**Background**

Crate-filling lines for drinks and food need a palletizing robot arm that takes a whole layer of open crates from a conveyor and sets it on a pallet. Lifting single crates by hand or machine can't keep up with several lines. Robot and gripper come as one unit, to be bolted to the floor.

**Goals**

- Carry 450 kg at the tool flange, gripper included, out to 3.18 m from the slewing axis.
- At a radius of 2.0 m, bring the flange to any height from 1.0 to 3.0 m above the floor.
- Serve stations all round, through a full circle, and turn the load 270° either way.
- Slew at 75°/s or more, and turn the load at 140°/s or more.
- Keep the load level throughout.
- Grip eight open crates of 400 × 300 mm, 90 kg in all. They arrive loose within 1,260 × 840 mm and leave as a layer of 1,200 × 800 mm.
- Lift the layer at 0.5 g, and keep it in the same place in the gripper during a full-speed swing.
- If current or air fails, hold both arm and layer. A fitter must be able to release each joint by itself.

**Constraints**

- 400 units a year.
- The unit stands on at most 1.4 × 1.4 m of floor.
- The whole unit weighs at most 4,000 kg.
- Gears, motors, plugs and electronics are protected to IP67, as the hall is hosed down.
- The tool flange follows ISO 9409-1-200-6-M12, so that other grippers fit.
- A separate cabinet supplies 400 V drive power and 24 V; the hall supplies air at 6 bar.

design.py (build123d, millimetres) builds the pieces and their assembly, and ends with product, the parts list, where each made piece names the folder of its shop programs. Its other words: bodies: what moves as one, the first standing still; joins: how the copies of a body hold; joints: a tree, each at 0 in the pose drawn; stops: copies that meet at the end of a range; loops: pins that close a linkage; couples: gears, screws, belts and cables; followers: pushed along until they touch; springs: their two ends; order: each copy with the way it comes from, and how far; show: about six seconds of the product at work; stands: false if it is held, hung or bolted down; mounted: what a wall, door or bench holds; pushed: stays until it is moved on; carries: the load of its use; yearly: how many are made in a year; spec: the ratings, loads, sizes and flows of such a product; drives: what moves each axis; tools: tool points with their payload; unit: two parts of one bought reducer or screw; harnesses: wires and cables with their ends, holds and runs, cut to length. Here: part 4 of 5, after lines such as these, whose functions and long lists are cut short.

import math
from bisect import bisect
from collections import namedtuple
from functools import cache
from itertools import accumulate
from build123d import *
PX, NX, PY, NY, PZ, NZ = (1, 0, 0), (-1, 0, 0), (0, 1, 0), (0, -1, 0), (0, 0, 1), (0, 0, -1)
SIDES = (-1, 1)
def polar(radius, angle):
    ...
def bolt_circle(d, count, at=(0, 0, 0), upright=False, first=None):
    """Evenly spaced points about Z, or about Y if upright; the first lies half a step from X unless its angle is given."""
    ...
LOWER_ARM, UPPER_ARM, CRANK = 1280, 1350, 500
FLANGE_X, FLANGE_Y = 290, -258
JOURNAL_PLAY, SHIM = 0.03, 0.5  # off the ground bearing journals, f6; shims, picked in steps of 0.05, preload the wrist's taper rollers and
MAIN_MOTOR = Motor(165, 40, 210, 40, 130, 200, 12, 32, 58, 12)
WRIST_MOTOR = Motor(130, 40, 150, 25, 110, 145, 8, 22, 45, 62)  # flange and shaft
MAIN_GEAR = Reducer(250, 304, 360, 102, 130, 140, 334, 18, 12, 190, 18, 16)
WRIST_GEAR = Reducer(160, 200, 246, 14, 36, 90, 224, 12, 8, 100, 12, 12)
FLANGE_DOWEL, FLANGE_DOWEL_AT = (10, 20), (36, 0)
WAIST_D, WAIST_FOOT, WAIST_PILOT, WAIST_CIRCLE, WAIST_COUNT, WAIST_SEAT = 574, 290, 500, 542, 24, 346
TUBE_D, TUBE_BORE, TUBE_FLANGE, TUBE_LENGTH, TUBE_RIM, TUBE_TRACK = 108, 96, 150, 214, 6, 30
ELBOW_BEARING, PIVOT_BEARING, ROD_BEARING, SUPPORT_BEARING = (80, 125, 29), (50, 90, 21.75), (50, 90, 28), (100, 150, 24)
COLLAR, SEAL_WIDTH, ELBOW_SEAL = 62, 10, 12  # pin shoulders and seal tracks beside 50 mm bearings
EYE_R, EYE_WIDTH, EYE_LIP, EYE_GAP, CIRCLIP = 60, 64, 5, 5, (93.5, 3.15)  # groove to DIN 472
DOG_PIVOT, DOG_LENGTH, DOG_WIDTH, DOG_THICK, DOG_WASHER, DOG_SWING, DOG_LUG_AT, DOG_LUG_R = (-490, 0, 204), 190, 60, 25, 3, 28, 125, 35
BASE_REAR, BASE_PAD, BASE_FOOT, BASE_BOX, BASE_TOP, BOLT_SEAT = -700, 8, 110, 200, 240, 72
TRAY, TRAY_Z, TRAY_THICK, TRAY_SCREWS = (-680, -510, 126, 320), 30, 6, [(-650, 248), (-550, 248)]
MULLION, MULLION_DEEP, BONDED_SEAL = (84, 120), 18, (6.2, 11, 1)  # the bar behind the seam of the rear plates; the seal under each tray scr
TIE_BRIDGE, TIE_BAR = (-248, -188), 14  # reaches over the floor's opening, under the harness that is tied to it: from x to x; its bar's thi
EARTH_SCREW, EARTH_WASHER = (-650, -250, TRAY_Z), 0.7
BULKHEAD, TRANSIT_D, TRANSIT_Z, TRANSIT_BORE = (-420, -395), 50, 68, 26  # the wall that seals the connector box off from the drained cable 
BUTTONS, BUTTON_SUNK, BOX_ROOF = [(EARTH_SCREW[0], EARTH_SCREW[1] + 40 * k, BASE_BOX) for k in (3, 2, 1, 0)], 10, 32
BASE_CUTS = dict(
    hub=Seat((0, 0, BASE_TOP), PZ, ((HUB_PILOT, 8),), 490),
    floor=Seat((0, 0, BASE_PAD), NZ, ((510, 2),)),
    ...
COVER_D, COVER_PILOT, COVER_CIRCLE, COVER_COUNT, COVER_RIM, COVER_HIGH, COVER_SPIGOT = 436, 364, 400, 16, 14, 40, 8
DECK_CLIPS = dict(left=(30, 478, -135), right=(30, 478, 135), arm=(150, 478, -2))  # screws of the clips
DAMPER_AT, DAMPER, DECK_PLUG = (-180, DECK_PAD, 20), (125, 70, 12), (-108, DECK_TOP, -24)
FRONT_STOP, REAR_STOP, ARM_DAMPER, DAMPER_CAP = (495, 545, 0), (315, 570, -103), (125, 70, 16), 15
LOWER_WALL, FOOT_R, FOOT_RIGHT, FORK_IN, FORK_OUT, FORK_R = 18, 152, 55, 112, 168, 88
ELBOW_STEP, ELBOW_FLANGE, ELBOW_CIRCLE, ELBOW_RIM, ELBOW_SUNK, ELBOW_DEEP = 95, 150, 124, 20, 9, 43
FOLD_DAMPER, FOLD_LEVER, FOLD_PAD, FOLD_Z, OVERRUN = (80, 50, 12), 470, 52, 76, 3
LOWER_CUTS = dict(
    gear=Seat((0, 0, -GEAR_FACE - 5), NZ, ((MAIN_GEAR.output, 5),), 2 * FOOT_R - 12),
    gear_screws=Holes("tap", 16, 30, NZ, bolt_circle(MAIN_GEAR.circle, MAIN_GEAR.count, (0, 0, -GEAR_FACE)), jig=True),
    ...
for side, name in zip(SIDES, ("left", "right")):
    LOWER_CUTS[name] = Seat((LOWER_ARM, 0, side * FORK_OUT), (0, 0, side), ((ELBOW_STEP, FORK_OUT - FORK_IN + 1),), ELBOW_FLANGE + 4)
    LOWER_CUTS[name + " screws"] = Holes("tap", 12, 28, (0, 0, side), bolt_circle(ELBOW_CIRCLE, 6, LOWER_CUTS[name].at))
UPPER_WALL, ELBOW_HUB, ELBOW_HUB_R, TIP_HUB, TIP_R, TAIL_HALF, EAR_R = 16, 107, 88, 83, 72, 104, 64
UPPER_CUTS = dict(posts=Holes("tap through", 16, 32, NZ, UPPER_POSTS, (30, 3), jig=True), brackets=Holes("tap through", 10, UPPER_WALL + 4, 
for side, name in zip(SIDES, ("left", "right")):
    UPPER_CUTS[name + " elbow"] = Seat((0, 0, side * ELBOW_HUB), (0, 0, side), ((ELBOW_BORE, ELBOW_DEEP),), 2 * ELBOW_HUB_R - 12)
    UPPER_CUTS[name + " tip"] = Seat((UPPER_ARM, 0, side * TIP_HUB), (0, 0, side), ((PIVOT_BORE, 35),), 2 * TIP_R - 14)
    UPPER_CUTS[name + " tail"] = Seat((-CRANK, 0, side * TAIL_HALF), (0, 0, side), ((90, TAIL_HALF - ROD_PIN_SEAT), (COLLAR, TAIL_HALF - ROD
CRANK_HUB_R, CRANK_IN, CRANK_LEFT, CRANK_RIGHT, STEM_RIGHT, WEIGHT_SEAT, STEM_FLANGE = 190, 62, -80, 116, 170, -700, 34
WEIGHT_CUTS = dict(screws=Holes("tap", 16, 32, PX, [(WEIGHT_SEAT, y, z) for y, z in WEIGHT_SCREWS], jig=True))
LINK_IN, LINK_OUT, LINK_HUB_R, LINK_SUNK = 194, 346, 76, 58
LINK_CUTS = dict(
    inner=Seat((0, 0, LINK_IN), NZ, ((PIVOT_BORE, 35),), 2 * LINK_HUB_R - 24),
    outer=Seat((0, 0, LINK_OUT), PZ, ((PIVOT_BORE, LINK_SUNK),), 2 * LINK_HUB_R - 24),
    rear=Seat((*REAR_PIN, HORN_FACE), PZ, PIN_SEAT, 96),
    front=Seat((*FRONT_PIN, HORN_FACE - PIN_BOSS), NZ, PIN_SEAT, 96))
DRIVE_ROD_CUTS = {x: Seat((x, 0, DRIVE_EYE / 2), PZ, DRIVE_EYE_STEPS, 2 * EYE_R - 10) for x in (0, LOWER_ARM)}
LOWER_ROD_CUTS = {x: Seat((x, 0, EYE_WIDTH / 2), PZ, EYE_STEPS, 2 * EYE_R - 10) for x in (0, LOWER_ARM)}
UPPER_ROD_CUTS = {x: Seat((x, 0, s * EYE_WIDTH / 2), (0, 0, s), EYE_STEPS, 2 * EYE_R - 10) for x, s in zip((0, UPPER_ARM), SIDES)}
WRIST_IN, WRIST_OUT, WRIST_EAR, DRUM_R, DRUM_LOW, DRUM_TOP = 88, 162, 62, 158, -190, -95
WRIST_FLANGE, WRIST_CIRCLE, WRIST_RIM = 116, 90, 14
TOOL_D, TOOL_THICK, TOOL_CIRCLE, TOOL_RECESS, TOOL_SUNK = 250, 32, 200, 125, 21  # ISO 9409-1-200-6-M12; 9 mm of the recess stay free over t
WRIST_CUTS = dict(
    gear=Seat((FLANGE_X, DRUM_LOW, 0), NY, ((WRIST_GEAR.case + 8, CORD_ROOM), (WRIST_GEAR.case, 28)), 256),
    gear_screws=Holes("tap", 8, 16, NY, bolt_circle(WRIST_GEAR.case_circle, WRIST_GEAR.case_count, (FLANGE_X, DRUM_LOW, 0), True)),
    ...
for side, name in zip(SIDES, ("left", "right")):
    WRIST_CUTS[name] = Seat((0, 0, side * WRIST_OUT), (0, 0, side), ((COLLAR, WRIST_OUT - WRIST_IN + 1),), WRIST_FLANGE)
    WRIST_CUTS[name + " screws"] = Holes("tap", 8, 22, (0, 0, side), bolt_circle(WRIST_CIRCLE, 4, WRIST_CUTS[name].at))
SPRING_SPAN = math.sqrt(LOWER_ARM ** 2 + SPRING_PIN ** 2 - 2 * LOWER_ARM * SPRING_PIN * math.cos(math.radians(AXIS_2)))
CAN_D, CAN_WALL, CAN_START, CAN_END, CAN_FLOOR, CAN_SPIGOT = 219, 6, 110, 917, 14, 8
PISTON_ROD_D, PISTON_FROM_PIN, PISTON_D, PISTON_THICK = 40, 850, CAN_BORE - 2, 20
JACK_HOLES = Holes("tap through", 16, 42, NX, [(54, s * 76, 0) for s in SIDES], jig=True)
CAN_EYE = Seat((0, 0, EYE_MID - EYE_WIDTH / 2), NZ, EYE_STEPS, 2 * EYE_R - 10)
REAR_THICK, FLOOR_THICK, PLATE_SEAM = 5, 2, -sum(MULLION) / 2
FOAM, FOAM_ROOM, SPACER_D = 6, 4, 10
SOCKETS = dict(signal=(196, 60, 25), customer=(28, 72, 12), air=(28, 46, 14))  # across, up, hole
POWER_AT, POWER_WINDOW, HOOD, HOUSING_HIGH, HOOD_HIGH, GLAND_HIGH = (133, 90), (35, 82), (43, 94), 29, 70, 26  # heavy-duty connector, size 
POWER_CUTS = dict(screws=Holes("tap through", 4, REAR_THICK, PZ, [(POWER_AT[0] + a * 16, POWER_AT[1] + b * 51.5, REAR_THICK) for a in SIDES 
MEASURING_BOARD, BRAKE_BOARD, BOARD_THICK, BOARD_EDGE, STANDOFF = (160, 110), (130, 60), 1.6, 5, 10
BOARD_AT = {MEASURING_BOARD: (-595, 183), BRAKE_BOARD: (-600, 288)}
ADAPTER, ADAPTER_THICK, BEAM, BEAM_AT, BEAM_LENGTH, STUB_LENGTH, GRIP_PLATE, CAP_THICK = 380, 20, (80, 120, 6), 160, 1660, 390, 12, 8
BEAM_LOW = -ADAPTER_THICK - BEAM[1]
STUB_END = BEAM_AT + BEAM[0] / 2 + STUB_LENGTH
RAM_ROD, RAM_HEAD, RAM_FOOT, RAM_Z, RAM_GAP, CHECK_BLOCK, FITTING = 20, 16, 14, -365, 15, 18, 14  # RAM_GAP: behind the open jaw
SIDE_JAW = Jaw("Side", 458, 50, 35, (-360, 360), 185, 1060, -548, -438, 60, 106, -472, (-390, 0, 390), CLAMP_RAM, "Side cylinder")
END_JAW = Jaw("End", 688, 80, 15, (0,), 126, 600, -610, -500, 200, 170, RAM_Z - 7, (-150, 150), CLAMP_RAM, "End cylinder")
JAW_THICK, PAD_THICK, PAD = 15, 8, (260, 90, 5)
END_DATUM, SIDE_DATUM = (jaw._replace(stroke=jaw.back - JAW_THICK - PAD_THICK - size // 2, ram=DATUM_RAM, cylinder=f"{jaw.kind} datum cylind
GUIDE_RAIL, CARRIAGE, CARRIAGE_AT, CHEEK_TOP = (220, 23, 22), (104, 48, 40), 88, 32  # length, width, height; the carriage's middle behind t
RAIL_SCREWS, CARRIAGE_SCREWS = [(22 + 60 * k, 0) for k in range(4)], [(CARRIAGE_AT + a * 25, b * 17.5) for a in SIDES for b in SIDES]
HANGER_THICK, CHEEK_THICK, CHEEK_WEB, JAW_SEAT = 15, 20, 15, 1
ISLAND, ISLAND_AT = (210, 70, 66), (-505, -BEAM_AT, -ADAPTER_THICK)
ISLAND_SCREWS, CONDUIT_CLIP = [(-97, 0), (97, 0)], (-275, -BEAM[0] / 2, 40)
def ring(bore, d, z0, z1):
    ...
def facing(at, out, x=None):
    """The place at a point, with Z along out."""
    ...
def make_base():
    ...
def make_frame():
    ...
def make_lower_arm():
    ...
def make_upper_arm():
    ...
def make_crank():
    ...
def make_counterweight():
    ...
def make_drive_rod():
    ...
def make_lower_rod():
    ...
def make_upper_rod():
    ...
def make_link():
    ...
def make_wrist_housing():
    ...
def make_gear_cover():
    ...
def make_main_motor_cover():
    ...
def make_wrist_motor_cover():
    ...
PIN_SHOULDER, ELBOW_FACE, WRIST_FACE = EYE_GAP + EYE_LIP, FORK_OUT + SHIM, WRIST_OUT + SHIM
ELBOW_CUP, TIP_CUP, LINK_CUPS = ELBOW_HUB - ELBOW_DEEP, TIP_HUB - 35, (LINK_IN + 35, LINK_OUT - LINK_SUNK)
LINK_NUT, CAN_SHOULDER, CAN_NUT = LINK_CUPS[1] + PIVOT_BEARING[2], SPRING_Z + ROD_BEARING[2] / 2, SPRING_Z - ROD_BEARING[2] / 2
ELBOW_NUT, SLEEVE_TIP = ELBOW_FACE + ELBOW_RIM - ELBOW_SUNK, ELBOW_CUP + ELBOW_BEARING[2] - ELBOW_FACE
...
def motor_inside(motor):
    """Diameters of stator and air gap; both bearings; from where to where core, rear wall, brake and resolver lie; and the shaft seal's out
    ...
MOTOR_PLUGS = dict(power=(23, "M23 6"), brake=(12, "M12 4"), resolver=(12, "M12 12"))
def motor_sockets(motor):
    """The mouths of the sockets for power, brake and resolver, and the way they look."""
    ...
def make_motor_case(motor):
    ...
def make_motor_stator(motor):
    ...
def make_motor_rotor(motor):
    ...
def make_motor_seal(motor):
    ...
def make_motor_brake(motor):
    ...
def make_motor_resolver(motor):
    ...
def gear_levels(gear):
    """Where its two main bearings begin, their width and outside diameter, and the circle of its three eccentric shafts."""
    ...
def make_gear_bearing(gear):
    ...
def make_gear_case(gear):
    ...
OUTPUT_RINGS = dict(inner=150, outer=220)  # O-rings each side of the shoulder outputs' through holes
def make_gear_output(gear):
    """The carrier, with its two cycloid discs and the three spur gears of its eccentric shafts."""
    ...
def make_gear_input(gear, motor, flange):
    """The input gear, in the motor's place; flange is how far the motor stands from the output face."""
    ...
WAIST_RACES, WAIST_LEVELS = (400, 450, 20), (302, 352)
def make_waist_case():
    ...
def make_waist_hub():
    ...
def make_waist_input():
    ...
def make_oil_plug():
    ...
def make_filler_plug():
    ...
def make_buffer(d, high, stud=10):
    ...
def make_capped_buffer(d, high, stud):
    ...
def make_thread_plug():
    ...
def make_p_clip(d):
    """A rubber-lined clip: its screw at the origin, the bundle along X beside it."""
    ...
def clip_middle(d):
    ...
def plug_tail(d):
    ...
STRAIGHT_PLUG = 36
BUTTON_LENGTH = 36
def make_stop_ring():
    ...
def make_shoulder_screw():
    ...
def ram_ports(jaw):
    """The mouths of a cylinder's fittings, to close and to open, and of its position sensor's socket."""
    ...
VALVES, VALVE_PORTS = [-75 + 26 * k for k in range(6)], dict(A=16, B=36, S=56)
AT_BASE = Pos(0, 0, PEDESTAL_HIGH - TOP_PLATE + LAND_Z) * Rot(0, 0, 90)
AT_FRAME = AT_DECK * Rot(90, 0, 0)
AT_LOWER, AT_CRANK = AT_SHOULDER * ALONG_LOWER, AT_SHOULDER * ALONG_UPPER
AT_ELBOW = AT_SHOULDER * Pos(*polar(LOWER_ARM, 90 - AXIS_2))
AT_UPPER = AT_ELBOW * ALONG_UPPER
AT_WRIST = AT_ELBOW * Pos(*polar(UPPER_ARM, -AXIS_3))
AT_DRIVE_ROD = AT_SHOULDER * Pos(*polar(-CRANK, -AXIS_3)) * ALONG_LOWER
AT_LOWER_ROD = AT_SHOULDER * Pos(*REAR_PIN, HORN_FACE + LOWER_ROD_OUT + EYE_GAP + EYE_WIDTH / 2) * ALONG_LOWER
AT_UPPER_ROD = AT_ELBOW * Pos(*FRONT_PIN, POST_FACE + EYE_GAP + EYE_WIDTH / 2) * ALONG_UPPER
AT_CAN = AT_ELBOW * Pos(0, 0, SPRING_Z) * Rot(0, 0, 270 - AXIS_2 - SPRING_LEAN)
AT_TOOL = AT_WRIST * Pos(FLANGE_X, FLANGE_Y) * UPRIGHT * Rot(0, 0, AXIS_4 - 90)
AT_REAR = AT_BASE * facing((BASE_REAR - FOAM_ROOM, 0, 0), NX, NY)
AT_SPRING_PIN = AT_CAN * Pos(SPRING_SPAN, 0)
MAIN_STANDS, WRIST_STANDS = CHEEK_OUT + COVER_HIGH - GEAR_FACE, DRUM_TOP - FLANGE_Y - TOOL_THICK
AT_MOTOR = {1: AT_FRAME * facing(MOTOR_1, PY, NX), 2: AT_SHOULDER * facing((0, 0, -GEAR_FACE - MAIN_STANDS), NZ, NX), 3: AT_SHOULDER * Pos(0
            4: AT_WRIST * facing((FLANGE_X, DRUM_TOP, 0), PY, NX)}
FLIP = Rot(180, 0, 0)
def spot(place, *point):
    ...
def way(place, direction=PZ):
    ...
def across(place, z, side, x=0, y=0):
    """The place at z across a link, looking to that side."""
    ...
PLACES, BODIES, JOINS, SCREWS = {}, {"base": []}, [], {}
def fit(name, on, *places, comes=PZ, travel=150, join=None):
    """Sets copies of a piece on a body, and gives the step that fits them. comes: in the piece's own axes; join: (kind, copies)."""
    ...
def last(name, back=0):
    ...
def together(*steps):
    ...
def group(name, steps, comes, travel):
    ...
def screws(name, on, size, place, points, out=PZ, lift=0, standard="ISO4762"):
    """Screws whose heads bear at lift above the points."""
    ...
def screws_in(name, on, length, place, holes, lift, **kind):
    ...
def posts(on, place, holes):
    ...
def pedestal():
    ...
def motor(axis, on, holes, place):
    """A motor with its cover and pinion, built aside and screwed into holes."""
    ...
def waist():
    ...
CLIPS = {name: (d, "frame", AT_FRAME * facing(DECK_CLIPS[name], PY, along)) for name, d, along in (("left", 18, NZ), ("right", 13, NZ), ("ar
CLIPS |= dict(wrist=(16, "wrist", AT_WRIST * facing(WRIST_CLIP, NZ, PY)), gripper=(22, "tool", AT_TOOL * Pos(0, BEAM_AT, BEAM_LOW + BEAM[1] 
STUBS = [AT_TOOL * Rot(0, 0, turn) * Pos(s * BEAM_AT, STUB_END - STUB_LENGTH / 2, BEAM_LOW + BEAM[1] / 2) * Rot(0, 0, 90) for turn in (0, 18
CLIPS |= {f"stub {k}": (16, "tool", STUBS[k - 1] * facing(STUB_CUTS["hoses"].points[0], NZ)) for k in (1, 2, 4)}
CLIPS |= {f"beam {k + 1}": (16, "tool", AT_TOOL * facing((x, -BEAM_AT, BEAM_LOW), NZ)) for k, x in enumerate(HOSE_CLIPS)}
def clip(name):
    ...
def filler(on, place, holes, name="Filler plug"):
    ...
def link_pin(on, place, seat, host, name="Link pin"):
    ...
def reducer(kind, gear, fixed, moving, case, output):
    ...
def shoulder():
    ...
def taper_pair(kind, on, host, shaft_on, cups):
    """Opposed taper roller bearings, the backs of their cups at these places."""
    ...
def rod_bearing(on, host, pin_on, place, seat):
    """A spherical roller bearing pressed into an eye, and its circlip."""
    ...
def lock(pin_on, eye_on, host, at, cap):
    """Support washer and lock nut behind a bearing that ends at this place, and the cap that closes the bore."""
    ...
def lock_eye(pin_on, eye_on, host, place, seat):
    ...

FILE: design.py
def elbow():
    arm = [fit("Upper arm", "upper arm", AT_UPPER), posts("upper arm", AT_UPPER, UPPER_CUTS["posts"]), fit("Elbow spacer", "lower arm", AT_ELBOW, travel=250)]
    for kind, x, cup, seal, shaft_on in (("Elbow", 0, ELBOW_CUP, ELBOW_HUB - ELBOW_SEAL, "lower arm"), ("Pivot", UPPER_ARM, TIP_CUP, TIP_HUB - SEAL_WIDTH, "wrist")):
        arm += taper_pair(kind, "upper arm", "Upper arm-1", shaft_on, [across(AT_UPPER, s * cup, s, x) for s in SIDES])
        arm += [fit(f"{kind} seal", "upper arm", across(AT_UPPER, s * (seal - 1), s, x), join=("press", "Upper arm-1")) for s in SIDES]
    steps = group("upper arm", arm, way(AT_LOWER, PX), 500)
    for side, name in zip(SIDES, ("left", "right")):
        steps += [fit("Elbow shim", "lower arm", across(AT_LOWER, side * FORK_OUT, side, LOWER_ARM)), fit("Elbow sleeve", "lower arm", across(AT_LOWER, side * ELBOW_FACE, side, LOWER_ARM)),
                  screws_in("Elbow screw", "lower arm", 35, AT_LOWER, LOWER_CUTS[name + " screws"], SHIM + ELBOW_RIM - ELBOW_SUNK)]
    steps += [fit("Elbow shaft", "lower arm", AT_ELBOW, comes=NZ, travel=600), fit("Elbow nut", "lower arm", AT_ELBOW * Pos(0, 0, ELBOW_NUT), travel=200)]
    rod = [fit("Drive rod", "drive rod", AT_DRIVE_ROD)]
    for on, seat in zip(("crank", "upper arm"), DRIVE_ROD_CUTS.values()):
        rod += rod_bearing("drive rod", "Drive rod-1", on, AT_DRIVE_ROD, seat)
    steps += group("drive rod", rod, way(AT_CRANK, (*polar(1, 125), 0)), 350)
    for on, place in (("crank", AT_CRANK), ("upper arm", AT_UPPER)):
        at = place * Pos(-CRANK, 0)
        steps += [fit("Rod pin", on, at, comes=NZ, travel=200, join=("press", f"{on.capitalize()}-1")), fit("Rod sleeve", on, at), fit("Lock nut", on, at * Pos(0, 0, SLEEVE_END))]
    return steps + [fit("Counterweight", "crank", AT_CRANK, comes=NX, travel=300), screws_in("Counterweight screw", "crank", 60, AT_CRANK, WEIGHT_CUTS["screws"], STEM_FLANGE) | {"travel": 320}]


def wrist():
    case, output = AT_WRIST * facing((FLANGE_X, FLANGE_Y + TOOL_THICK, 0), PY), AT_TOOL * Pos(0, 0, TOOL_THICK)
    flange = [fit("Tool flange", "tool", AT_TOOL), fit("Tool dowel", "tool", AT_TOOL * Pos(TOOL_CIRCLE / 2, 0, -10), comes=NZ, join=("press", "Tool flange-1"))]  # pressed with the flange's back on the anvil
    steps = group("wrist", [fit("Wrist housing", "wrist", AT_WRIST), *link_pin("wrist", AT_WRIST, WRIST_CUTS["post"], "Wrist housing-1"),
                            fit("Wrist O-ring", "wrist", AT_WRIST * facing(WRIST_CUTS["gear"].at, NY)), reducer("Wrist", WRIST_GEAR, "wrist", "tool", case, output),
                            screws_in("Wrist case screw", "wrist", 35, AT_WRIST, WRIST_CUTS["gear_screws"], WRIST_GEAR.top - WRIST_GEAR.seat),
                            fit("Flange dowel", "tool", output * Pos(*FLANGE_DOWEL_AT, -FLANGE_DOWEL[1] / 2), comes=NZ, join=("press", "Wrist reducer output-1")),
                            *group("tool flange", flange, way(AT_TOOL, NZ), 150), screws("Flange screw", "tool", (12, 30), AT_TOOL, TOOL_FLANGE.cuts["screws"].points, NZ),
                            filler("wrist", AT_WRIST, WRIST_CUTS["drain"], "Oil plug"), filler("wrist", AT_WRIST, WRIST_CUTS["filler"]),
                            fit("Thread plug", "wrist", AT_WRIST * facing(WRIST_CUTS["lifting"].points[0], NZ), travel=60),
                            *motor(4, "wrist", WRIST_CUTS["motor_screws"], AT_WRIST), posts("wrist", AT_WRIST, WRIST_CUTS["posts"]), *clip("wrist")], way(AT_UPPER, PX), 700)
    for side, name in zip(SIDES, ("left", "right")):
        steps += [fit("Wrist shim", "wrist", across(AT_WRIST, side * WRIST_OUT, side)), fit("Wrist shaft", "wrist", across(AT_WRIST, side * WRIST_FACE, side)),
                  screws_in("Wrist shaft screw", "wrist", 25, AT_WRIST, WRIST_CUTS[name + " screws"], SHIM + WRIST_RIM - 8)]
    return steps


def levelling():
    right, steps = way(AT_FRAME), []
    rods = (("upper rod", AT_UPPER_ROD, UPPER_ROD_CUTS, ("link", "wrist")), ("lower rod", AT_LOWER_ROD, LOWER_ROD_CUTS, ("frame", "link")))
    for on, place, cuts, pins in rods:
        host, eyes = f"{on.capitalize()}-1", list(zip(pins, cuts.values()))
        rod = [fit(on.capitalize(), on, place)]
        if on == "lower rod":
            rod.append(fit("Eye ring", on, *(place * Pos(x, 0, RING_LENGTH - EYE_WIDTH / 2) * FLIP for x in cuts), comes=NZ, join=("press", host)))
        steps += group(on, [*rod, *(step for pin_on, seat in eyes for step in rod_bearing(on, host, pin_on, place, seat))], right, 250)
        if on == "upper rod":
            link = [fit("Link", "link", AT_ELBOW), *link_pin("link", AT_ELBOW, LINK_CUTS["rear"], "Link-1", "Lower rod pin"), *link_pin("link", AT_ELBOW, LINK_CUTS["front"], "Link-1"),
                    *taper_pair("Pivot", "link", "Link-1", "lower arm", [across(AT_ELBOW, LINK_CUPS[0], -1)]), fit("Link spacer", "lower arm", AT_ELBOW),
                    *taper_pair("Pivot", "link", "Link-1", "lower arm", [across(AT_ELBOW, LINK_CUPS[1], 1)]),
                    fit("Pivot seal", "link", across(AT_ELBOW, LINK_IN + SEAL_WIDTH + 1, -1), join=("press", "Link-1"))]
            steps += group("link", link, right, 250) + lock("lower arm", "link", "Link-1", AT_ELBOW * Pos(0, 0, LINK_NUT), LINK_OUT - LINK_NUT)
        steps += [step for pin_on, seat in eyes for step in lock_eye(pin_on, on, host, place, seat)]
    return steps


def along_can(x):
    return AT_CAN * facing((x, 0, 0), PX)


def spring_cylinder():
    piston, end = along_can(SPRING_SPAN - PISTON_FROM_PIN), along_can(CAN_END)
    rod = [fit("Piston rod", "piston", piston), fit("Piston", "piston", piston, comes=NZ), fit("Piston nut", "piston", piston * Pos(0, 0, -PISTON_THICK) * FLIP),
           fit("Guide ring", "piston", piston, comes=NZ, join=("snap", "Piston-1")), fit("Spring guide", "piston", piston, travel=900, join=("press", "Piston-1"))]
    can = [fit("Cylinder head", "cylinder", AT_CAN), fit("Cylinder tube", "cylinder", along_can(CAN_START), join=("weld", "Cylinder head-1")), *group("piston", rod, way(end), 900),
           fit("Outer spring", None, piston, travel=900), fit("Inner spring", None, piston, travel=900),
           fit("Cylinder end", "cylinder", end, travel=300, join=("weld", "Cylinder tube-1")),  # pressed home against the springs, and welded shut
           fit("Guide bush", "cylinder", end * Pos(0, 0, WIPER_SEAT - BUSH_LENGTH), travel=250, join=("press", "Cylinder end-1")),
           fit("Rod wiper", "cylinder", end * Pos(0, 0, WIPER_SEAT), travel=250, join=("press", "Cylinder end-1")), fit("Rod eye", "piston", AT_SPRING_PIN, comes=PX),
           *rod_bearing("cylinder", "Cylinder head-1", "lower arm", AT_CAN, CAN_EYE), *rod_bearing("piston", "Rod eye-1", "frame", AT_SPRING_PIN, CAN_EYE)]
    return [*group("spring cylinder", can, way(AT_FRAME, NZ), 300), *lock_eye("lower arm", "cylinder", "Cylinder head-1", AT_CAN, CAN_EYE), *lock_eye("frame", "piston", "Rod eye-1", AT_SPRING_PIN, CAN_EYE),
            fit("Thread plug", "cylinder", *(AT_CAN * facing(p, NX) for p in JACK_HOLES.points), travel=60)]  # once the jack screws are out


# Each jaw: its name, the place of its back when open (Z toward the crates, Y up), and its sizes
JAWS = [(name, AT_TOOL * Rot(0, 0, turn) * facing((0, jaw.back, 0), NY), jaw) for name, turn, jaw in (("far jaw", 0, SIDE_DATUM), ("near jaw", 180, SIDE_JAW), ("left jaw", 90, END_JAW), ("right jaw", 270, END_DATUM))]
AT_ISLAND = AT_TOOL * Pos(ISLAND_AT)


def clamp(on, face, jaw):
    """One jaw with its guides, cylinders, cheeks and pads."""
    steps, holes = [], jaw_holes(jaw)
    for side, seat in zip(SIDES, cheek_seats(jaw)):
        at = face * facing((side * cheek_face(jaw), jaw.guide, 0), (-side, 0, 0), NZ)
        cheek = face * facing((seat - CHEEK_THICK / 2, jaw.guide, 0), PX, NZ)
        steps += [together(fit("Jaw guide carriage", "tool", at, comes=NZ), fit("Jaw guide rail", on, at)), screws("Carriage screw", "tool", (6, 20), at, CARRIAGE_SCREWS, lift=CARRIAGE[2] + GRIP_PLATE),
                  fit(f"{jaw.kind} cheek", on, cheek, comes=(0, 0, side)), screws("Rail screw", on, (6, 25), at, RAIL_SCREWS, NZ, CHEEK_WEB)]
    for at in (face * Pos(x, RAM_Z, -RAM_GAP - jaw.mount) for x in jaw.rams):
        steps += [together(fit(f"{jaw.cylinder} body", "tool", at, comes=NZ), fit(f"{jaw.cylinder} piston", on, at)),
                  screws(f"{jaw.kind} cylinder screw", "tool", (8, jaw.mount + 15), at, ram_screws(jaw), lift=jaw.mount)]
    return steps + [fit(f"{jaw.kind} jaw", on, face), screws("Cheek screw", on, (6, 30), face, holes["cheeks"].points, standard="ISO7380"), screws("Jaw screw", on, (10, 30), face, holes["rods"].points),
                    fit("Jaw pad", on, *(face * Pos(x, (jaw.low + jaw.high) / 2, JAW_THICK) for x in jaw.pads), join=("glue", last(f"{jaw.kind} jaw")))]


def gripper():
    middle, heads = BEAM_LOW + BEAM[1] / 2, bolt_circle(TOOL_CIRCLE, 6, (0, 0, -ADAPTER_THICK))
    steps = [fit("Gripper beam", "tool", *(AT_TOOL * Pos(0, s * BEAM_AT, middle) for s in (1, -1))),  # the frame is MIG welded
             fit("Cross member", "tool", *(AT_TOOL * Pos(s * BEAM_AT, 0, middle) * Rot(0, 0, 90) for s in SIDES), comes=NZ, join=("weld", "Gripper beam-1", "Gripper beam-2")),
             fit("Adapter plate", "tool", AT_TOOL * Pos(0, 0, -ADAPTER_THICK), join=("weld", "Gripper beam-1", "Gripper beam-2", "Cross member-1", "Cross member-2"))]
    for k, half in enumerate((AT_TOOL, AT_TOOL * Rot(0, 0, 180))):
        steps.append(fit("Gripper stub", "tool", *STUBS[2 * k:2 * k + 2], comes=PX, join=("weld", f"Gripper beam-{k + 1}")))
        stubs = ("weld", last("Gripper stub"), last("Gripper stub", 1))
        steps += [fit("Stub cap", "tool", half * facing((0, STUB_END, middle), PY), join=stubs), fit("Saddle", "tool", half * Pos(0, STUB_END - 90, SADDLE_LOW), comes=NZ, join=stubs),
                  *(fit(name, "tool", half * facing((s * (SIDE_JAW.hanger - GRIP_PLATE / 2), 0, 0), (s, 0, 0), (0, s, 0)), comes=NY, join=("weld", last("Saddle"))) for s, name in zip(SIDES, ("Mirrored hanger", "Side hanger"))),
                  fit(("Datum rail", "Cylinder rail")[k], "tool", JAWS[k][1] * Pos(0, 0, -RAM_GAP - SIDE_JAW.mount), join=("weld", last("Side hanger"), last("Mirrored hanger")))]
    for half, (_, face, _), hanger in zip((AT_TOOL * Rot(0, 0, 180), AT_TOOL), JAWS[2:], ("End hanger", "Datum hanger")):
        steps += [fit("Saddle", "tool", half * Pos(BEAM_LENGTH / 2 - 90, 0, SADDLE_LOW) * Rot(0, 0, 90), comes=NZ, join=("weld", "Gripper beam-1", "Gripper beam-2")),
                  *(fit(name, "tool", half * facing((0, -s * (END_JAW.hanger - GRIP_PLATE / 2), 0), (0, -s, 0), (s, 0, 0)), comes=NY, travel=300, join=("weld", last("Saddle"))) for s, name in zip(SIDES, ("Mirrored gusset", "Gusset"))),
                  fit(hanger, "tool", face * Pos(0, 0, -RAM_GAP - END_JAW.mount), comes=NY, travel=300, join=("weld", last("Saddle"), last("Gusset"), last("Mirrored gusset")))]
    steps += [screws_in("Saddle screw", "tool", 16, at, SADDLE_CUTS["lifting"], 0) for at in PLACES["Saddle"]]
    steps += [fit("Centring ring", "tool", AT_TOOL, travel=60), *(step for jaw in JAWS for step in clamp(*jaw))]
    steps += [fit("Valve island", "tool", AT_ISLAND), screws("Island screw", "tool", (5, 16), AT_ISLAND, ISLAND_SCREWS, lift=10), *(step for name, (_, on, _) in CLIPS.items() if on == "tool" for step in clip(name))]
    return group("gripper", steps, NZ, 200) + [fit("Gripper washer", "tool", *(AT_TOOL * facing(p, NZ) for p in heads), travel=60), screws("Gripper screw", "tool", (12, 45), AT_TOOL, heads, NZ, 2.5)]


SOCKET_HIGH = 22
AT_SOCKET = {name: AT_REAR * Pos(x, y, REAR_THICK) for name, (x, y, _) in SOCKETS.items()}
AT_POWER, AT_TRANSIT = AT_REAR * Pos(*POWER_AT, REAR_THICK), AT_BASE * facing((BULKHEAD[0], 0, TRANSIT_Z), NX)
AT_BUTTONS = [AT_BASE * Pos(p) * Pos(0, 0, -BUTTON_SUNK) for p in BUTTONS]

def electrics():
    top = AT_BASE * Pos(0, 0, TRAY_Z + TRAY_THICK)
    spots = [p[:2] for p in TRAY_CUTS["standoffs"].points]
    tray = [fit("Board tray", "base", AT_BASE * Pos(0, 0, TRAY_Z)), fit("Standoff", "base", *(top * Pos(p) for p in spots)),
            fit("Measuring board", "base", top * Pos(*BOARD_AT[MEASURING_BOARD], STANDOFF)), fit("Brake board", "base", top * Pos(*BOARD_AT[BRAKE_BOARD], STANDOFF)),
            screws("Board screw", "base", (3, 6), top, spots, lift=STANDOFF + BOARD_THICK)]
    panel = [fit("Connector plate", "base", AT_REAR), fit("Rating plate", "base", AT_REAR * Pos(275, 78, REAR_THICK), join=("glue", "Connector plate-1")),
             together(fit("Power socket", "base", AT_POWER), fit("Power lever", "base", AT_POWER)), screws_in("Socket screw", "base", 8, AT_REAR, POWER_CUTS["screws"], 4) | {"travel": 30}]
    for name, at in AT_SOCKET.items():
        panel += [fit(f"{name.title()} socket", "base", at), fit(f"Panel nut M{SOCKETS[name][2]}", "base", at * Pos(0, 0, -REAR_THICK) * FLIP)]
    mouth = {name: at * Pos(0, 0, SOCKET_HIGH) for name, at in AT_SOCKET.items()}
    return [*group("boards", tray, way(AT_REAR), 300), fit("Tray seal", "base", *(AT_BASE * facing(p, NZ) * Pos(0, 0, -8) for p in BASE_CUTS["tray"].points), travel=40),
            screws("Tray screw", "base", (6, 20), AT_BASE, BASE_CUTS["tray"].points, NZ, BONDED_SEAL[2] - 8),
            fit("Earth washer", "base", AT_BASE * Pos(EARTH_SCREW), travel=40), screws("Earth screw", "base", (6, 12), AT_BASE, [EARTH_SCREW], lift=EARTH_WASHER + 1),
            fit("Cable transit", "base", AT_TRANSIT, travel=320, join=("press", "Base-1")),
            fit("Brake button", "base", *AT_BUTTONS, travel=60), fit("Panel nut M16", "base", *(at * Pos(0, 0, BUTTON_SUNK - BOX_ROOF) * FLIP for at in AT_BUTTONS), travel=40),
            fit("Rear gasket", "base", AT_REAR * Pos(0, 0, -FOAM_ROOM), join=("glue", "Base-1")), fit("Plate spacer", "base", *(AT_BASE * facing(p, NX) for p in BASE_CUTS["plate_screws"].points), travel=40),
            *group("rear panel", panel, way(AT_REAR), 100),
            fit("Board cover", "base", AT_REAR), screws_in("Plate screw", "base", 20, AT_BASE, BASE_CUTS["plate_screws"], FOAM_ROOM + REAR_THICK, standard="ISO7380"),
            fit("Floor cover", "base", AT_BASE * Pos(0, 0, BASE_PAD), comes=NZ, travel=300), screws_in("Floor screw", "base", 10, AT_BASE, BASE_CUTS["floor_screws"], FLOOR_THICK, standard="ISO7380"),
            fit("Power plug", "base", AT_POWER * Pos(0, 0, HOUSING_HIGH), join=("clamp", "Power lever-1")), fit("Signal plug", "base", mouth["signal"]), fit("Customer plug", "base", mouth["customer"])]


ORDER = pedestal() + waist() + shoulder() + elbow() + wrist() + levelling() + spring_cylinder() + gripper() + electrics()


# ======== Wiring
# The controller stands in its own cabinet. Its rails, each fused there, and what hangs on them:
#   400 V, four servo drives behind two contactors: 20 A (60 A peak) to each of motors 1 to 3 on 4 mm2, 5.5 A (17 A peak) to motor 4 on 1.5 mm2, through the power socket
#   24 V, 5 A for the brakes: signal socket, brake board, one pair to each brake; the release line opens all four, a button in the base's roof opens one
#   24 V, 0.1 A for the measuring board: it excites and reads the four resolvers and thermistors, and answers on RS-485; without the 24 V it goes on counting turns from its cell
#   24 V, 0.5 A and CAN for the gripper's valve island, through the customer socket; air at 6 bar through the bulkhead fitting
# The valves spring back to clamp, and each cylinder's check valve shuts its air in, so a layer is held without current and without air. The robot lifts only when the six sensors and the pressure switch agree
# The base and each motor have their own earth core. The drives trip on overcurrent, and on the thermistors.
# The stop buttons on the cabinet and the fence open both contactors and drop the release line, so that the spring brakes close.
PHASES = (("U", "black"), ("V", "brown"), ("W", "grey"), ("PE", "green-yellow"))
MOTOR_PINS = (1, 2, 6, 3)  # of U, V, W and PE in an M23 power insert of 5 + PE, whose third contact leads and is bonded to the shell
PAIRS = ("white", "brown", "green", "yellow", "grey", "pink", "blue", "red")
LINK_NETS, BRAKE_NETS = ("+24V", "GND", "RS485_A", "RS485_B"), ("+24VB", "0VB", "RELEASE")
CAN_CORES = [[net, pin, pin, colour, amps] for net, pin, colour, amps in (("+24VG", "2", "red", 0.5), ("0VG", "3", "black", 0.5), ("CAN_H", "4", "white", 0.05), ("CAN_L", "5", "blue", 0.05))]  # CiA 303-1
BUNDLE, HOSE = 16, 8
BRAKE_AMPS = {1: 1.1, 2: 1.1, 3: 1.1, 4: 0.7}
# Axis 1 twists the 400 mm of harness that lie along it by 450 degrees a metre. So it has no multicore cable: power, brakes and supply are loose single cores, which bear 1100,
# and each signal is a thin screened pair, which bears 540. A tie in the base keeps the twist off the transit
SCREENED_PAIR = "2x0.14 PTFE screened robot cable, twisted pair"
RESOLVER_PAIRS = ((7, 1, 3), (8, 2, 4), (10, 9, 5), (11, 12, 6))  # pins of both cores and the screen's drain wire: excitation, thermistor, sine, cosine


def resolver_nets(axis):
    return "GND", "GND", *["SHIELD"] * 4, f"EXC{axis}", f"PTC{axis}", f"SIN{axis}_N", f"SIN{axis}_P", f"COS{axis}_P", f"COS{axis}_N"


def end(on, by, place, at=(0, 0, 0), out=PZ, **more):
    return {"on": on, "by": by, "at": spot(place, *at), "out": way(place, out), **more}


def tied(post, at=(0, 0, -POST_LENGTH - BUNDLE / 2), along=PX):
    place = PLACES["Cable post"][post - 1]
    return {"tie": f"Cable post-{post}", "at": spot(place, *at), "along": way(place, along)}


def clipped(name):
    d, _, at = CLIPS[name]
    return {"by": f"Clip {d} mm-{PLACES[f'Clip {d} mm'].index(at) + 1}", "at": spot(at, *clip_middle(d)), "along": way(at, PX)}


def led(place, *points):
    return [spot(place, *p) for p in points]


def sleeved(*via, cover="sleeve"):
    return {"via": list(via), "cover": cover}


def behind(name, by):
    """The contacts at the back of a panel socket."""
    return end("Connector plate-1", by, AT_SOCKET[name], (0, 0, -14), NZ, drawn=f"{name.title()} socket-1")


def power_cores(axis, far_pins):
    return [[net if net == "PE" else f"{net}{axis}", str(4 * axis - 3 + k), str(far_pins[k]), colour, 0 if net == "PE" else 5.5 if axis == 4 else 20] for k, (net, colour) in enumerate(PHASES)]


def motor_wires(axis):
    power = [[net, f"power.{pin}", f"power {axis}.{far}", f"{1.5 if axis == 4 else 4} mm2 PTFE flex 600 V {colour}", amps] for net, pin, far, colour, amps in power_cores(axis, MOTOR_PINS)]
    return power + [[net, f"brakes.{pin}", f"brake {axis}.{far}", f"0.5 mm2 PTFE flex {colour}", BRAKE_AMPS[axis]] for net, pin, far, colour in ((f"BRAKE{axis}", axis, 1, "red"), ("0VB", axis + 4, 3, "blue"))]


def resolver_cables(axis):
    return [{"kind": SCREENED_PAIR, "from": f"channel {axis}", "to": f"resolver {axis}",
             "cores": [[resolver_nets(axis)[pin - 1], str(pin), str(pin), colour, 0.02] for pin, colour in zip(pins, (*PAIRS[2 * k:2 * k + 2], "bare"))]} for k, pins in enumerate(RESOLVER_PAIRS)]


def motor_ends(axis):
    """Power, brake and resolver each have a plug of their own; those of motor 1 are angled."""
    mouths, out = motor_sockets(WRIST_MOTOR if axis == 4 else MAIN_MOTOR)
    exits = {name: {"exit": way(AT_FRAME, (*polar(1, angle), 0))} if axis == 1 else {} for name, angle in zip(MOTOR_PLUGS, (-40, -75, -75))}
    return {f"{name} {axis}": end("Wrist motor case-1" if axis == 4 else f"Main motor case-{axis}", by, AT_MOTOR[axis], mouths[name], out, **exits[name]) for name, (_, by) in MOTOR_PLUGS.items()}


def breakout(place, at, along):
    return {"at": spot(place, *at), "along": way(place, along)}


ISLAND_INLETS = dict(air=(104, -18, 32), valves=(104, 18, 32))
POWER_CONTACTS = dict(amps=40, mm2=6)
MOTOR_TAILS = {1: (175, 190, 210), 2: (98, 125, 130), 3: (86, 120, 130), 4: (84, 125, 125)}  # from the end of the sleeve to each plug
ROBOT_HARNESS = {
    "name": "Robot harness", "after": "Earth screw-1",
    "ends": {"power": end("Connector plate-1", "heavy-duty 17", AT_POWER, (0, 0, -14), NZ, drawn="Power socket-1", **POWER_CONTACTS),
             "earth": end("Earth screw-1", "ring M6", AT_BASE * Pos(0, 0, EARTH_WASHER), EARTH_SCREW, PX, row=way(AT_BASE)),
             "customer": behind("customer", "M12 5"), "air": end("Air socket-1", "fitting", AT_SOCKET["air"], (0, 0, -14), NZ),
             **{f"channel {axis}": {"board": "Measuring board-1", "ref": f"J{axis + 1}", "keyed": "coded housings"} for axis in AT_MOTOR},
             "brakes": {"board": "Brake board-1", "ref": "J2", "keyed": "coded housings"},
             **{name: plug for axis in AT_MOTOR for name, plug in motor_ends(axis).items()},
             "island air": end("Valve island-1", "fitting", AT_ISLAND, ISLAND_INLETS["air"], PX), "valves": end("Valve island-1", "M12 5", AT_ISLAND, ISLAND_INLETS["valves"], PX)},
    "holds": {"base": {"by": "Cable transit-1", "after": "Cable transit-1", **breakout(AT_TRANSIT, (0, 0, (BULKHEAD[0] - BULKHEAD[1]) / 2), NZ)},
              **{name: clipped(name) for name in (*DECK_CLIPS, "wrist", "gripper")}, **{name: tied(k + 1) for k, name in enumerate(("lower 1", "lower 2", "upper 1", "upper 2"))},
              "bridge": {"tie": "Base-1", **breakout(AT_BASE, (sum(TIE_BRIDGE) / 2, 0, TRANSIT_Z), PX)},
              "fork": tied(5, (0, 6 + BUNDLE / 2, 20 - POST_LENGTH), (-0.6, 0, -0.8)),
              "motor 1": breakout(AT_FRAME, (5, 510, -255), (-0.25, 0.45, -0.85)), "motor 2": breakout(AT_FRAME, (300, 535, -490), (0.4, 0.85, -0.35)),
              "motor 3": breakout(AT_FRAME, (270, 545, 490), (0.4, 0.85, 0.35)), "motor 4": breakout(AT_WRIST, (480, 42, -135), (-0.65, -0.35, 0.65))},
    "wires": [["PE", "power.17", "earth.1", "4 mm2 green-yellow"], *(wire for axis in AT_MOTOR for wire in motor_wires(axis)),
              *([net, f"customer.{pin}", f"valves.{pin}", f"0.5 mm2 PTFE flex {colour}", amps] for net, pin, _, colour, amps in CAN_CORES[:2])],
    "runs": [["power", 330, *led(AT_BASE, (-540, -190, 60)), "earth"], sleeved("power", 340, "base", cover="ties"), sleeved("customer", 310, "base"), ["air", 310, "base"], sleeved("brakes", 460, "base", cover="ties"),
             *(sleeved(f"channel {axis}", length, "base", cover="ties") for axis, length in zip(AT_MOTOR, (395, 370, 345, 325))),
             sleeved("base", 191, "bridge", cover="braid"),
             sleeved("bridge", 880, *led(AT_BASE, (-80, 30, 58), (-5, 20, 115)), *led(AT_FRAME, (10, 260, -16), (10, 500, 10), (20, 560, -55)), "left", cover="braid"),
             sleeved("bridge", 865, *led(AT_BASE, (-80, -30, 58), (-5, -22, 115)), *led(AT_FRAME, (15, 260, 22), (25, 500, -15), (40, 545, 55)), "right", cover="braid"),
             sleeved("bridge", 840, *led(AT_BASE, (-100, 0, 58), (-30, -5, 115)), *led(AT_FRAME, (-20, 260, 5), (-25, 500, 0), (50, 565, 5)), "arm", cover="braid"),
             sleeved("left", 125, "motor 1"),
             sleeved("left", 520, *led(AT_FRAME, (30, 485, -280), (200, 490, -420)), "motor 2"),
             sleeved("right", 600, *led(AT_FRAME, (-60, 485, 230), (0, 490, 340), (180, 490, 430)), "motor 3"),
             sleeved("arm", 710, *led(AT_FRAME, (280, 590, -5), (300, 780, -20)), "lower 1", 550, "lower 2", 1120, *led(AT_LOWER, (1130, 20, -20), (1230, 110, -20)), *led(AT_UPPER, (-125, 30, -10), (0, 200, 0)), "upper 1",
                     425, "upper 2", 1490, *led(AT_UPPER, (1040, 60, 0), (1215, 110, 10)), *led(AT_WRIST, (300, 120, 70), (480, 260, 94)), "wrist", 840, *led(AT_WRIST, (620, 510, 135), (690, 380, 175), (520, 160, 150)), "fork"),
             sleeved("fork", 405, *led(AT_WRIST, (370, 120, -100), (460, 90, -200)), "motor 4"),
             *(sleeved(f"motor {axis}", length, f"{name} {axis}") for axis, tails in MOTOR_TAILS.items() for name, length in zip(MOTOR_PLUGS, tails)),
             sleeved("fork", 1220, *led(AT_WRIST, (290, 125, -230), (110, 70, -420), (110, -40, -430), (270, -110, -320)), "gripper", cover="conduit 16"),
             ["gripper", 535, *led(AT_TOOL, (-250, 10, -150), (-250, -80, -30)), "island air"], sleeved("gripper", 440, *led(AT_TOOL, (-270, 20, -130), (-280, -60, -30)), "valves")],
    "cables": [*(cable for axis in AT_MOTOR for cable in resolver_cables(axis)), {"kind": "PU hose black", "d": HOSE, "from": "air", "to": "island air"},
               {"kind": SCREENED_PAIR, "from": "customer", "to": "valves", "cores": [*CAN_CORES[2:], ["CAN_SHIELD", "1", "1", "bare", 0]]}]}
BOARD_HARNESS = {
    "name": "Board supply", "after": "Tray screw-1",
    "ends": {"signal": behind("signal", "M23 12"), "link": {"board": "Measuring board-1", "ref": "J1"}, "supply": {"board": "Brake board-1", "ref": "J1"}},
    "runs": [sleeved("signal", 500, *led(AT_BASE, (-600, -170, 120), (-610, 0, 130)), "link", cover="twisted"), sleeved("signal", 650, *led(AT_BASE, (-590, -170, 135), (-610, 0, 145), (-650, 180, 130)), "supply", cover="twisted")],
    "wires": [*([net, f"signal.{k + 1}", f"link.{k + 1}", f"AWG24 {PAIRS[k]}", 0.1] for k, net in enumerate(LINK_NETS)),
              *([net, f"signal.{k + 5}", f"supply.{k + 1}", f"0.75 mm2 {colour}", 4] for k, (net, colour) in enumerate(zip(BRAKE_NETS, ("red", "blue", "orange"))))]}
BUTTON_HARNESS = {
    "name": "Brake buttons", "after": "Panel nut M16-1",
    "ends": {"board": {"board": "Brake board-1", "ref": "J3", "keyed": "coded housings"},
             **{f"button {k}": end(f"Brake button-{k}", "JST XH 2", at, (0, 0, -BUTTON_LENGTH), NZ, row=way(at, PX), keyed="numbered sleeves") for k, at in zip(BRAKE_AMPS, AT_BUTTONS)}},
    "holds": {"fan": breakout(AT_BASE, (-570, -70, 150), NY)},
    "runs": [sleeved("board", 385, *led(AT_BASE, (-570, 200, 145)), "fan", cover="ties"), *(sleeved("fan", length, f"button {k}", cover="twisted") for k, length in zip(BRAKE_AMPS, (120, 155, 190, 230)))],
    "wires": [wire for k, amps in BRAKE_AMPS.items() for wire in ([f"BRAKE{k}", f"board.{k}", f"button {k}.1", "AWG22 orange", amps], ["+24VB", f"board.{k + 4}", f"button {k}.2", "AWG22 red", amps])]}


def cabinet(at):
    return {"by": "open", "at": list(at), "out": [-1, 0, 0]}


def floor_cable(name, start, length, points, cable):
    """A cable from the rear plate down the pedestal, and on to the cabinet."""
    return {"name": name, "ends": {"robot": start, "cabinet": cabinet(points[-1])}, "runs": [["robot", length, *map(list, points[:-1]), "cabinet"]], "cables": [{**cable, "from": "robot", "to": "cabinet"}]}


FLOOR_CABLES = [
    floor_cable("Power cable", end("Power socket-1", "heavy-duty 17", PLACES["Power plug"][0], (0, 0, HOOD_HIGH + GLAND_HIGH), drawn="Power plug-1", **POWER_CONTACTS), 2085,
                [(150, -980, 1440), (175, -935, 1180), (230, -880, 950), (305, -850, 670), (470, -820, 180), (800, -820, 12)],
                {"kind": "17x6 screened cable 600 V grey", "cores": [core for axis in AT_MOTOR for core in power_cores(axis, range(4 * axis - 3, 4 * axis + 1))] + [["PE", "17", "17", "green-yellow", 0]]}),
    floor_cable("Signal cable", end("Signal socket-1", "M23 12", PLACES["Signal plug"][0], plug_tail(SOCKETS["signal"][2]), NY, drawn="Signal plug-1"), 1950,
                [(202, -760, 1440), (209, -790, 1250), (147, -790, 950), (129, -790, 826), (200, -790, 200), (800, -790, 5)],
                {"kind": "8x0.75 screened cable grey, twisted pairs", "cores": [[net, str(k + 1), str(k + 1), PAIRS[k], 0.1 if k < 4 else 4] for k, net in enumerate(LINK_NETS + BRAKE_NETS)]}),
    {"name": "Gripper supply",
     "ends": {"customer": end("Customer socket-1", "M12 5", PLACES["Customer plug"][0], (0, 0, STRAIGHT_PLUG), drawn="Customer plug-1"),
              "air": end("Air socket-1", "fitting", AT_SOCKET["air"], (0, 0, SOCKET_HIGH)), "cabinet": cabinet((800, -745, 17))},
     "holds": {"mouth": {"at": [24, -800, 1490], "along": [0, 0.25, -1]}},
     "runs": [["customer", 103, "mouth"], ["air", 96, "mouth"], sleeved("mouth", 1860, [14, -770, 1380], [5, -750, 1150], [32, -745, 960], [170, -745, 660], [380, -745, 200], "cabinet", cover="conduit 23")],
     "cables": [{"kind": "4x0.5 screened cable black, twisted pairs", "from": "customer", "to": "cabinet", "cores": CAN_CORES}, {"kind": "PU hose black", "d": HOSE, "from": "air", "to": "cabinet"}]}]

# The hoses carry the air; the passages inside valves, fittings and cylinders are as sold
# Each cylinder, in the order of the valves: its kind and copy, its clips, and before, between and after these the length of its bundle, and the points that this is led through
HOSE_WAYS = [(END_JAW, 1, [], [(690, (-660, -300, -100), (-810, -220, -175), (-870, -110, -185), (-840, -20, -185))]),
             (SIDE_JAW, 2, [], [(460, (-500, -400, -60))]),
             (SIDE_DATUM, 1, ["stub 1"], [(960, (-510, -320, -100), (-400, -160, -190), (-240, 160, -170)), (355, (-250, 470, -170))]),
             (SIDE_JAW, 1, ["stub 4"], [(555, (-430, -340, -100), (-250, -230, -170)), (965, (-150, -520, -200), (-100, -630, -320), (30, -650, -330), (260, -640, -180))]),
             (SIDE_DATUM, 2, ["beam 1", "stub 2"], [(430, (-470, -320, -90), (-400, -210, -165)), (830, (120, 0, -190)), (325, (260, 470, -170))]),
             (END_DATUM, 1, ["beam 2", "beam 3"], [(570, (-400, -320, -70), (-270, -230, -190)), (640,), (530, (700, -165, -175), (840, -155, -180), (870, -80, -180), (840, -20, -185))])]
LEAD_TAILS = dict(A=78, B=71, S=42)  # from the bundle's last tie to each port


def cylinder_leads(valve, jaw, ram, clips, lengths):
    """Two hoses and the sensor's lead, tied together."""
    body, ports, stations = f"{jaw.cylinder} body", ram_ports(jaw), ["valve", *clips, "port"]
    place, by = PLACES[body][ram - 1], {k: "M8 3" if k == "S" else "fitting" for k in ports}
    mouths = {k: (valve, -ISLAND[1] / 2 - 10, z) for k, z in VALVE_PORTS.items()}
    ends = {f"valve {k}": end("Valve island-1", by[k], AT_ISLAND, at, NY, keyed="numbered sleeves") for k, at in mouths.items()}
    ends |= {f"port {k}": end(f"{body}-{ram}", by[k], place, at, PY) for k, at in ports.items()}
    holds = {"valve": breakout(AT_ISLAND * Pos(mouths["B"]), (0, -70, 10), NY), "port": breakout(place * Pos(ports["B"]), (0, 70, 10), NY), **{name: clipped(name) for name in clips}}
    runs = [sleeved(a, length, *led(AT_TOOL, *spots), b, cover="ties") for a, b, (length, *spots) in zip(stations, stations[1:], lengths)]
    runs += [[side, length, f"{side} {k}"] for side in ("valve", "port") for k, length in LEAD_TAILS.items()]
    leads = {k: {"kind": "M8 sensor cable black", "d": 4, "amps": 0.01} if k == "S" else {"kind": "PU hose blue", "d": HOSE} for k in ports}
    return {"name": f"{jaw.cylinder} {ram} leads", "ends": ends, "holds": holds, "runs": runs, "cables": [{**lead, "from": f"valve {k}", "to": f"port {k}"} for k, lead in leads.items()]}


HARNESSES = [ROBOT_HARNESS, BOARD_HARNESS, BUTTON_HARNESS, *FLOOR_CABLES, *(cylinder_leads(valve, *hoses) for valve, hoses in zip(VALVES, HOSE_WAYS))]


def copies(name, piece):
    return [place * piece for place in PLACES[name]]


if __name__ == "__main__":
    assembly = Compound(children=[
        *copies("Pedestal foot", make_pedestal_foot()),  # Pedestal foot
        *copies("Pedestal leg", make_pedestal_leg()),  # Pedestal leg
        *copies("Pedestal rail", make_pedestal_rail()),  # Pedestal rail
        PLACES["Pedestal top"][0] * make_pedestal_top(),  # Pedestal top-1
        PLACES["Waist reducer hub"][0] * make_waist_hub(),  # Waist reducer hub-1
        PLACES["Waist reducer case"][0] * make_waist_case(),  # Waist reducer case-1
        PLACES["Waist reducer input"][0] * make_waist_input(),  # Waist reducer input-1
        *copies("Waist reducer bearing", make_ball_bearing(*WAIST_RACES)),  # Waist reducer bearing
        PLACES["Waist reducer seal"][0] * make_lip_seal(*WAIST_RACES[:2]),  # Waist reducer seal-1
        PLACES["Waist reducer tube seal"][0] * make_lip_seal(TUBE_D, 130),  # Waist reducer tube seal-1
        *copies("Oil plug", make_oil_plug()),  # Oil plug
        PLACES["Centre wheel"][0] * make_centre_wheel(),  # Centre wheel-1
        *copies("Wheel screw", make_screw(*SCREWS["Wheel screw"])),  # Wheel screw
        PLACES["Waist O-ring"][0] * make_o_ring(WAIST_PILOT),  # Waist O-ring-1
        PLACES["Frame"][0] * make_frame(),  # Frame-1
        *copies("Lower rod pin", make_lower_rod_pin()),  # Lower rod pin
        *copies("Link pin screw", make_screw(*SCREWS["Link pin screw"])),  # Link pin screw
        *copies("Link pin", make_link_pin()),  # Link pin
        *copies("Waist screw", make_screw(*SCREWS["Waist screw"])),  # Waist screw
        PLACES["Base"][0] * make_base(),  # Base-1
        *copies("Hub screw", make_screw(*SCREWS["Hub screw"])),  # Hub screw
        PLACES["Stop post"][0] * make_stop_post(),  # Stop post-1
        PLACES["Stop post screw"][0] * make_screw(*SCREWS["Stop post screw"]),  # Stop post screw-1
        *copies("Stop ring", make_stop_ring()),  # Stop ring
        PLACES["Dog washer"][0] * ring(21, 37, 0, DOG_WASHER),  # Dog washer-1
        PLACES["Stop dog"][0] * make_stop_dog(),  # Stop dog-1
        PLACES["Dog screw"][0] * make_shoulder_screw(),  # Dog screw-1
        *copies("Clip screw", make_screw(*SCREWS["Clip screw"])),  # Clip screw
        *copies("Base dowel", make_dowel(20, 36)),  # Base dowel
        *copies("Base washer", ring(25, 44, 0, 4)),  # Base washer
        *copies("Base bolt", make_screw(*SCREWS["Base bolt"])),  # Base bolt
        PLACES["Tube O-ring"][0] * make_o_ring(TUBE_D),  # Tube O-ring-1
        PLACES["Cable tube"][0] * make_cable_tube(),  # Cable tube-1
        *copies("Tube screw", make_screw(*SCREWS["Tube screw"])),  # Tube screw
        *copies("Filler plug", make_filler_plug()),  # Filler plug
        PLACES["Damper"][0] * make_buffer(*DAMPER),  # Damper-1
        PLACES["Front damper"][0] * make_buffer(*ARM_DAMPER),  # Front damper-1
        PLACES["Rear damper"][0] * make_capped_buffer(*ARM_DAMPER),  # Rear damper-1
        *copies("Fold damper", make_buffer(*FOLD_DAMPER)),  # Fold damper
        PLACES["Buffer"][0] * make_buffer(50, 30),  # Buffer-1
        PLACES["Side buffer"][0] * make_buffer(60, 70),  # Side buffer-1
        *copies("Thread plug", make_thread_plug()),  # Thread plug
        PLACES["Clip 13 mm"][0] * make_p_clip(13),  # Clip 13 mm-1
        PLACES["Clip 18 mm"][0] * make_p_clip(18),  # Clip 18 mm-1
        *copies("Main motor case", make_motor_case(MAIN_MOTOR)),  # Main motor case
        *copies("Main motor stator", make_motor_stator(MAIN_MOTOR)),  # Main motor stator
        *copies("Main motor brake", make_motor_brake(MAIN_MOTOR)),  # Main motor brake
        *copies("Main motor resolver", make_motor_resolver(MAIN_MOTOR)),  # Main motor resolver
        *copies("Main motor rotor", make_motor_rotor(MAIN_MOTOR)),  # Main motor rotor
        *copies("Main motor front bearing", make_ball_bearing(*motor_inside(MAIN_MOTOR).front)),  # Main motor front bearing
        *copies("Main motor rear bearing", make_ball_bearing(*motor_inside(MAIN_MOTOR).rear)),  # Main motor rear bearing
        *copies("Main motor shaft seal", make_motor_seal(MAIN_MOTOR)),  # Main motor shaft seal
        *copies("Main motor gasket", make_main_motor_gasket()),  # Main motor gasket
        *copies("Main motor cover", make_main_motor_cover()),  # Main motor cover
        *copies("Main motor cover screw", make_screw(*SCREWS["Main motor cover screw"])),  # Main motor cover screw
        PLACES["Pinion"][0] * make_pinion(),  # Pinion-1
        PLACES["Pinion washer"][0] * ring(13, 44, 0, 4),  # Pinion washer-1
        PLACES["Pinion screw"][0] * make_screw(*SCREWS["Pinion screw"]),  # Pinion screw-1
        *copies("Main motor O-ring", make_o_ring(MAIN_MOTOR.spigot)),  # Main motor O-ring
        *copies("Main motor screw", make_screw(*SCREWS["Main motor screw"])),  # Main motor screw
        PLACES["Lower arm"][0] * make_lower_arm(),  # Lower arm-1
        PLACES["Support bearing outer ring"][0] * make_bearing_ring(SUPPORT_BEARING, outer=True),  # Support bearing outer ring-1
        PLACES["Support bearing inner ring"][0] * make_bearing_ring(SUPPORT_BEARING, outer=False),  # Support bearing inner ring-1
        *copies("Cable post", make_cable_post()),  # Cable post
        PLACES["Crank"][0] * make_crank(),  # Crank-1
        PLACES["Support journal"][0] * make_support_journal(),  # Support journal-1
        PLACES["Stop pin"][0] * make_stop_pin(),  # Stop pin-1
        *copies("Output inner O-ring", make_o_ring(OUTPUT_RINGS["inner"])),  # Output inner O-ring
        *copies("Output outer O-ring", make_o_ring(OUTPUT_RINGS["outer"])),  # Output outer O-ring
        *copies("Case O-ring", make_o_ring(MAIN_GEAR.case)),  # Case O-ring
        *copies("Main reducer case", make_gear_case(MAIN_GEAR)),  # Main reducer case
        *copies("Main reducer output", make_gear_output(MAIN_GEAR)),  # Main reducer output
        *copies("Main reducer bearing", make_gear_bearing(MAIN_GEAR)),  # Main reducer bearing
        *copies("Main reducer seal", make_lip_seal(MAIN_GEAR.output, gear_levels(MAIN_GEAR)[2])),  # Main reducer seal
        *copies("Main case screw", make_screw(*SCREWS["Main case screw"])),  # Main case screw
        *copies("Main output screw", make_screw(*SCREWS["Main output screw"])),  # Main output screw
        *copies("Cover O-ring", make_o_ring(COVER_PILOT)),  # Cover O-ring
        *copies("Gear cover", make_gear_cover()),  # Gear cover
        *copies("Gear cover screw", make_screw(*SCREWS["Gear cover screw"])),  # Gear cover screw
        *copies("Main reducer input gear", make_gear_input(MAIN_GEAR, MAIN_MOTOR, MAIN_STANDS)),  # Main reducer input gear
        *copies("Main input screw", make_screw(*SCREWS["Main input screw"])),  # Main input screw
        PLACES["Upper arm"][0] * make_upper_arm(),  # Upper arm-1

        *copies("Elbow bearing cup", make_bearing_cup(ELBOW_BEARING)),  # Elbow bearing cup
        *copies("Elbow bearing cone", make_bearing_cone(ELBOW_BEARING)),  # Elbow bearing cone
        *copies("Elbow seal", make_lip_seal(ELBOW_STEP, ELBOW_BEARING[1], ELBOW_SEAL)),  # Elbow seal
        *copies("Pivot bearing cup", make_bearing_cup(PIVOT_BEARING)),  # Pivot bearing cup
        *copies("Pivot bearing cone", make_bearing_cone(PIVOT_BEARING)),  # Pivot bearing cone
        *copies("Pivot seal", make_lip_seal(COLLAR, PIVOT_BEARING[1])),  # Pivot seal
        *copies("Elbow shim", make_elbow_shim()),  # Elbow shim
        PLACES["Elbow spacer"][0] * make_elbow_spacer(),  # Elbow spacer-1
        *copies("Elbow sleeve", make_elbow_sleeve()),  # Elbow sleeve
        *copies("Elbow screw", make_screw(*SCREWS["Elbow screw"])),  # Elbow screw
        PLACES["Elbow shaft"][0] * make_elbow_shaft(),  # Elbow shaft-1
        PLACES["Elbow nut"][0] * make_lock_nut(70, 92, 12, (3.5, 8)),  # Elbow nut-1
        PLACES["Drive rod"][0] * make_drive_rod(),  # Drive rod-1
        *copies("Rod bearing outer ring", make_bearing_ring(ROD_BEARING, outer=True)),  # Rod bearing outer ring
        *copies("Rod bearing inner ring", make_bearing_ring(ROD_BEARING, outer=False)),  # Rod bearing inner ring
        *copies("Circlip", make_circlip()),  # Circlip
        *copies("Rod pin", make_rod_pin()),  # Rod pin
        *copies("Rod sleeve", make_rod_sleeve()),  # Rod sleeve
        *copies("Lock nut", make_lock_nut()),  # Lock nut
        PLACES["Counterweight"][0] * make_counterweight(),  # Counterweight-1
        *copies("Counterweight screw", make_screw(*SCREWS["Counterweight screw"])),  # Counterweight screw
        PLACES["Wrist housing"][0] * make_wrist_housing(),  # Wrist housing-1
        PLACES["Wrist O-ring"][0] * make_o_ring(WRIST_GEAR.case),  # Wrist O-ring-1
        PLACES["Wrist reducer case"][0] * make_gear_case(WRIST_GEAR),  # Wrist reducer case-1
        PLACES["Wrist reducer output"][0] * make_gear_output(WRIST_GEAR),  # Wrist reducer output-1
        *copies("Wrist reducer bearing", make_gear_bearing(WRIST_GEAR)),  # Wrist reducer bearing
        PLACES["Wrist reducer seal"][0] * make_lip_seal(WRIST_GEAR.output, gear_levels(WRIST_GEAR)[2]),  # Wrist reducer seal-1
        *copies("Wrist case screw", make_screw(*SCREWS["Wrist case screw"])),  # Wrist case screw
        PLACES["Flange dowel"][0] * make_dowel(*FLANGE_DOWEL),  # Flange dowel-1
        PLACES["Tool flange"][0] * make_tool_flange(),  # Tool flange-1
        *copies("Flange screw", make_screw(*SCREWS["Flange screw"])),  # Flange screw
        PLACES["Tool dowel"][0] * make_dowel(12, 24),  # Tool dowel-1
        PLACES["Wrist motor case"][0] * make_motor_case(WRIST_MOTOR),  # Wrist motor case-1
        PLACES["Wrist motor stator"][0] * make_motor_stator(WRIST_MOTOR),  # Wrist motor stator-1
        PLACES["Wrist motor brake"][0] * make_motor_brake(WRIST_MOTOR),  # Wrist motor brake-1
        PLACES["Wrist motor resolver"][0] * make_motor_resolver(WRIST_MOTOR),  # Wrist motor resolver-1
        PLACES["Wrist motor rotor"][0] * make_motor_rotor(WRIST_MOTOR),  # Wrist motor rotor-1
        PLACES["Wrist motor front bearing"][0] * make_ball_bearing(*motor_inside(WRIST_MOTOR).front),  # Wrist motor front bearing-1
        PLACES["Wrist motor rear bearing"][0] * make_ball_bearing(*motor_inside(WRIST_MOTOR).rear),  # Wrist motor rear bearing-1
        PLACES["Wrist motor shaft seal"][0] * make_motor_seal(WRIST_MOTOR),  # Wrist motor shaft seal-1
        PLACES["Wrist motor gasket"][0] * make_wrist_motor_gasket(),  # Wrist motor gasket-1
        PLACES["Wrist motor cover"][0] * make_wrist_motor_cover(),  # Wrist motor cover-1
        *copies("Wrist motor cover screw", make_screw(*SCREWS["Wrist motor cover screw"])),  # Wrist motor cover screw
        PLACES["Wrist reducer input gear"][0] * make_gear_input(WRIST_GEAR, WRIST_MOTOR, WRIST_STANDS),  # Wrist reducer input gear-1
        PLACES["Wrist input screw"][0] * make_screw(*SCREWS["Wrist input screw"]),  # Wrist input screw-1
        PLACES["Wrist motor O-ring"][0] * make_o_ring(WRIST_MOTOR.spigot),  # Wrist motor O-ring-1
        *copies("Wrist motor screw", make_screw(*SCREWS["Wrist motor screw"])),  # Wrist motor screw
        *copies("Wrist shim", make_wrist_shim()),  # Wrist shim
        *copies("Wrist shaft", make_wrist_shaft()),  # Wrist shaft
        *copies("Wrist shaft screw", make_screw(*SCREWS["Wrist shaft screw"])),  # Wrist shaft screw
        PLACES["Upper rod"][0] * make_upper_rod(),  # Upper rod-1
        PLACES["Link"][0] * make_link(),  # Link-1
        PLACES["Link spacer"][0] * make_link_spacer(),  # Link spacer-1
        *copies("Support washer", ring(50.2, 62, 0, 3)),  # Support washer
        *copies("End cap", make_end_cap()),  # End cap
        PLACES["Lower rod"][0] * make_lower_rod(),  # Lower rod-1
        *copies("Eye ring", make_eye_ring()),  # Eye ring
        PLACES["Piston rod"][0] * make_piston_rod(),  # Piston rod-1
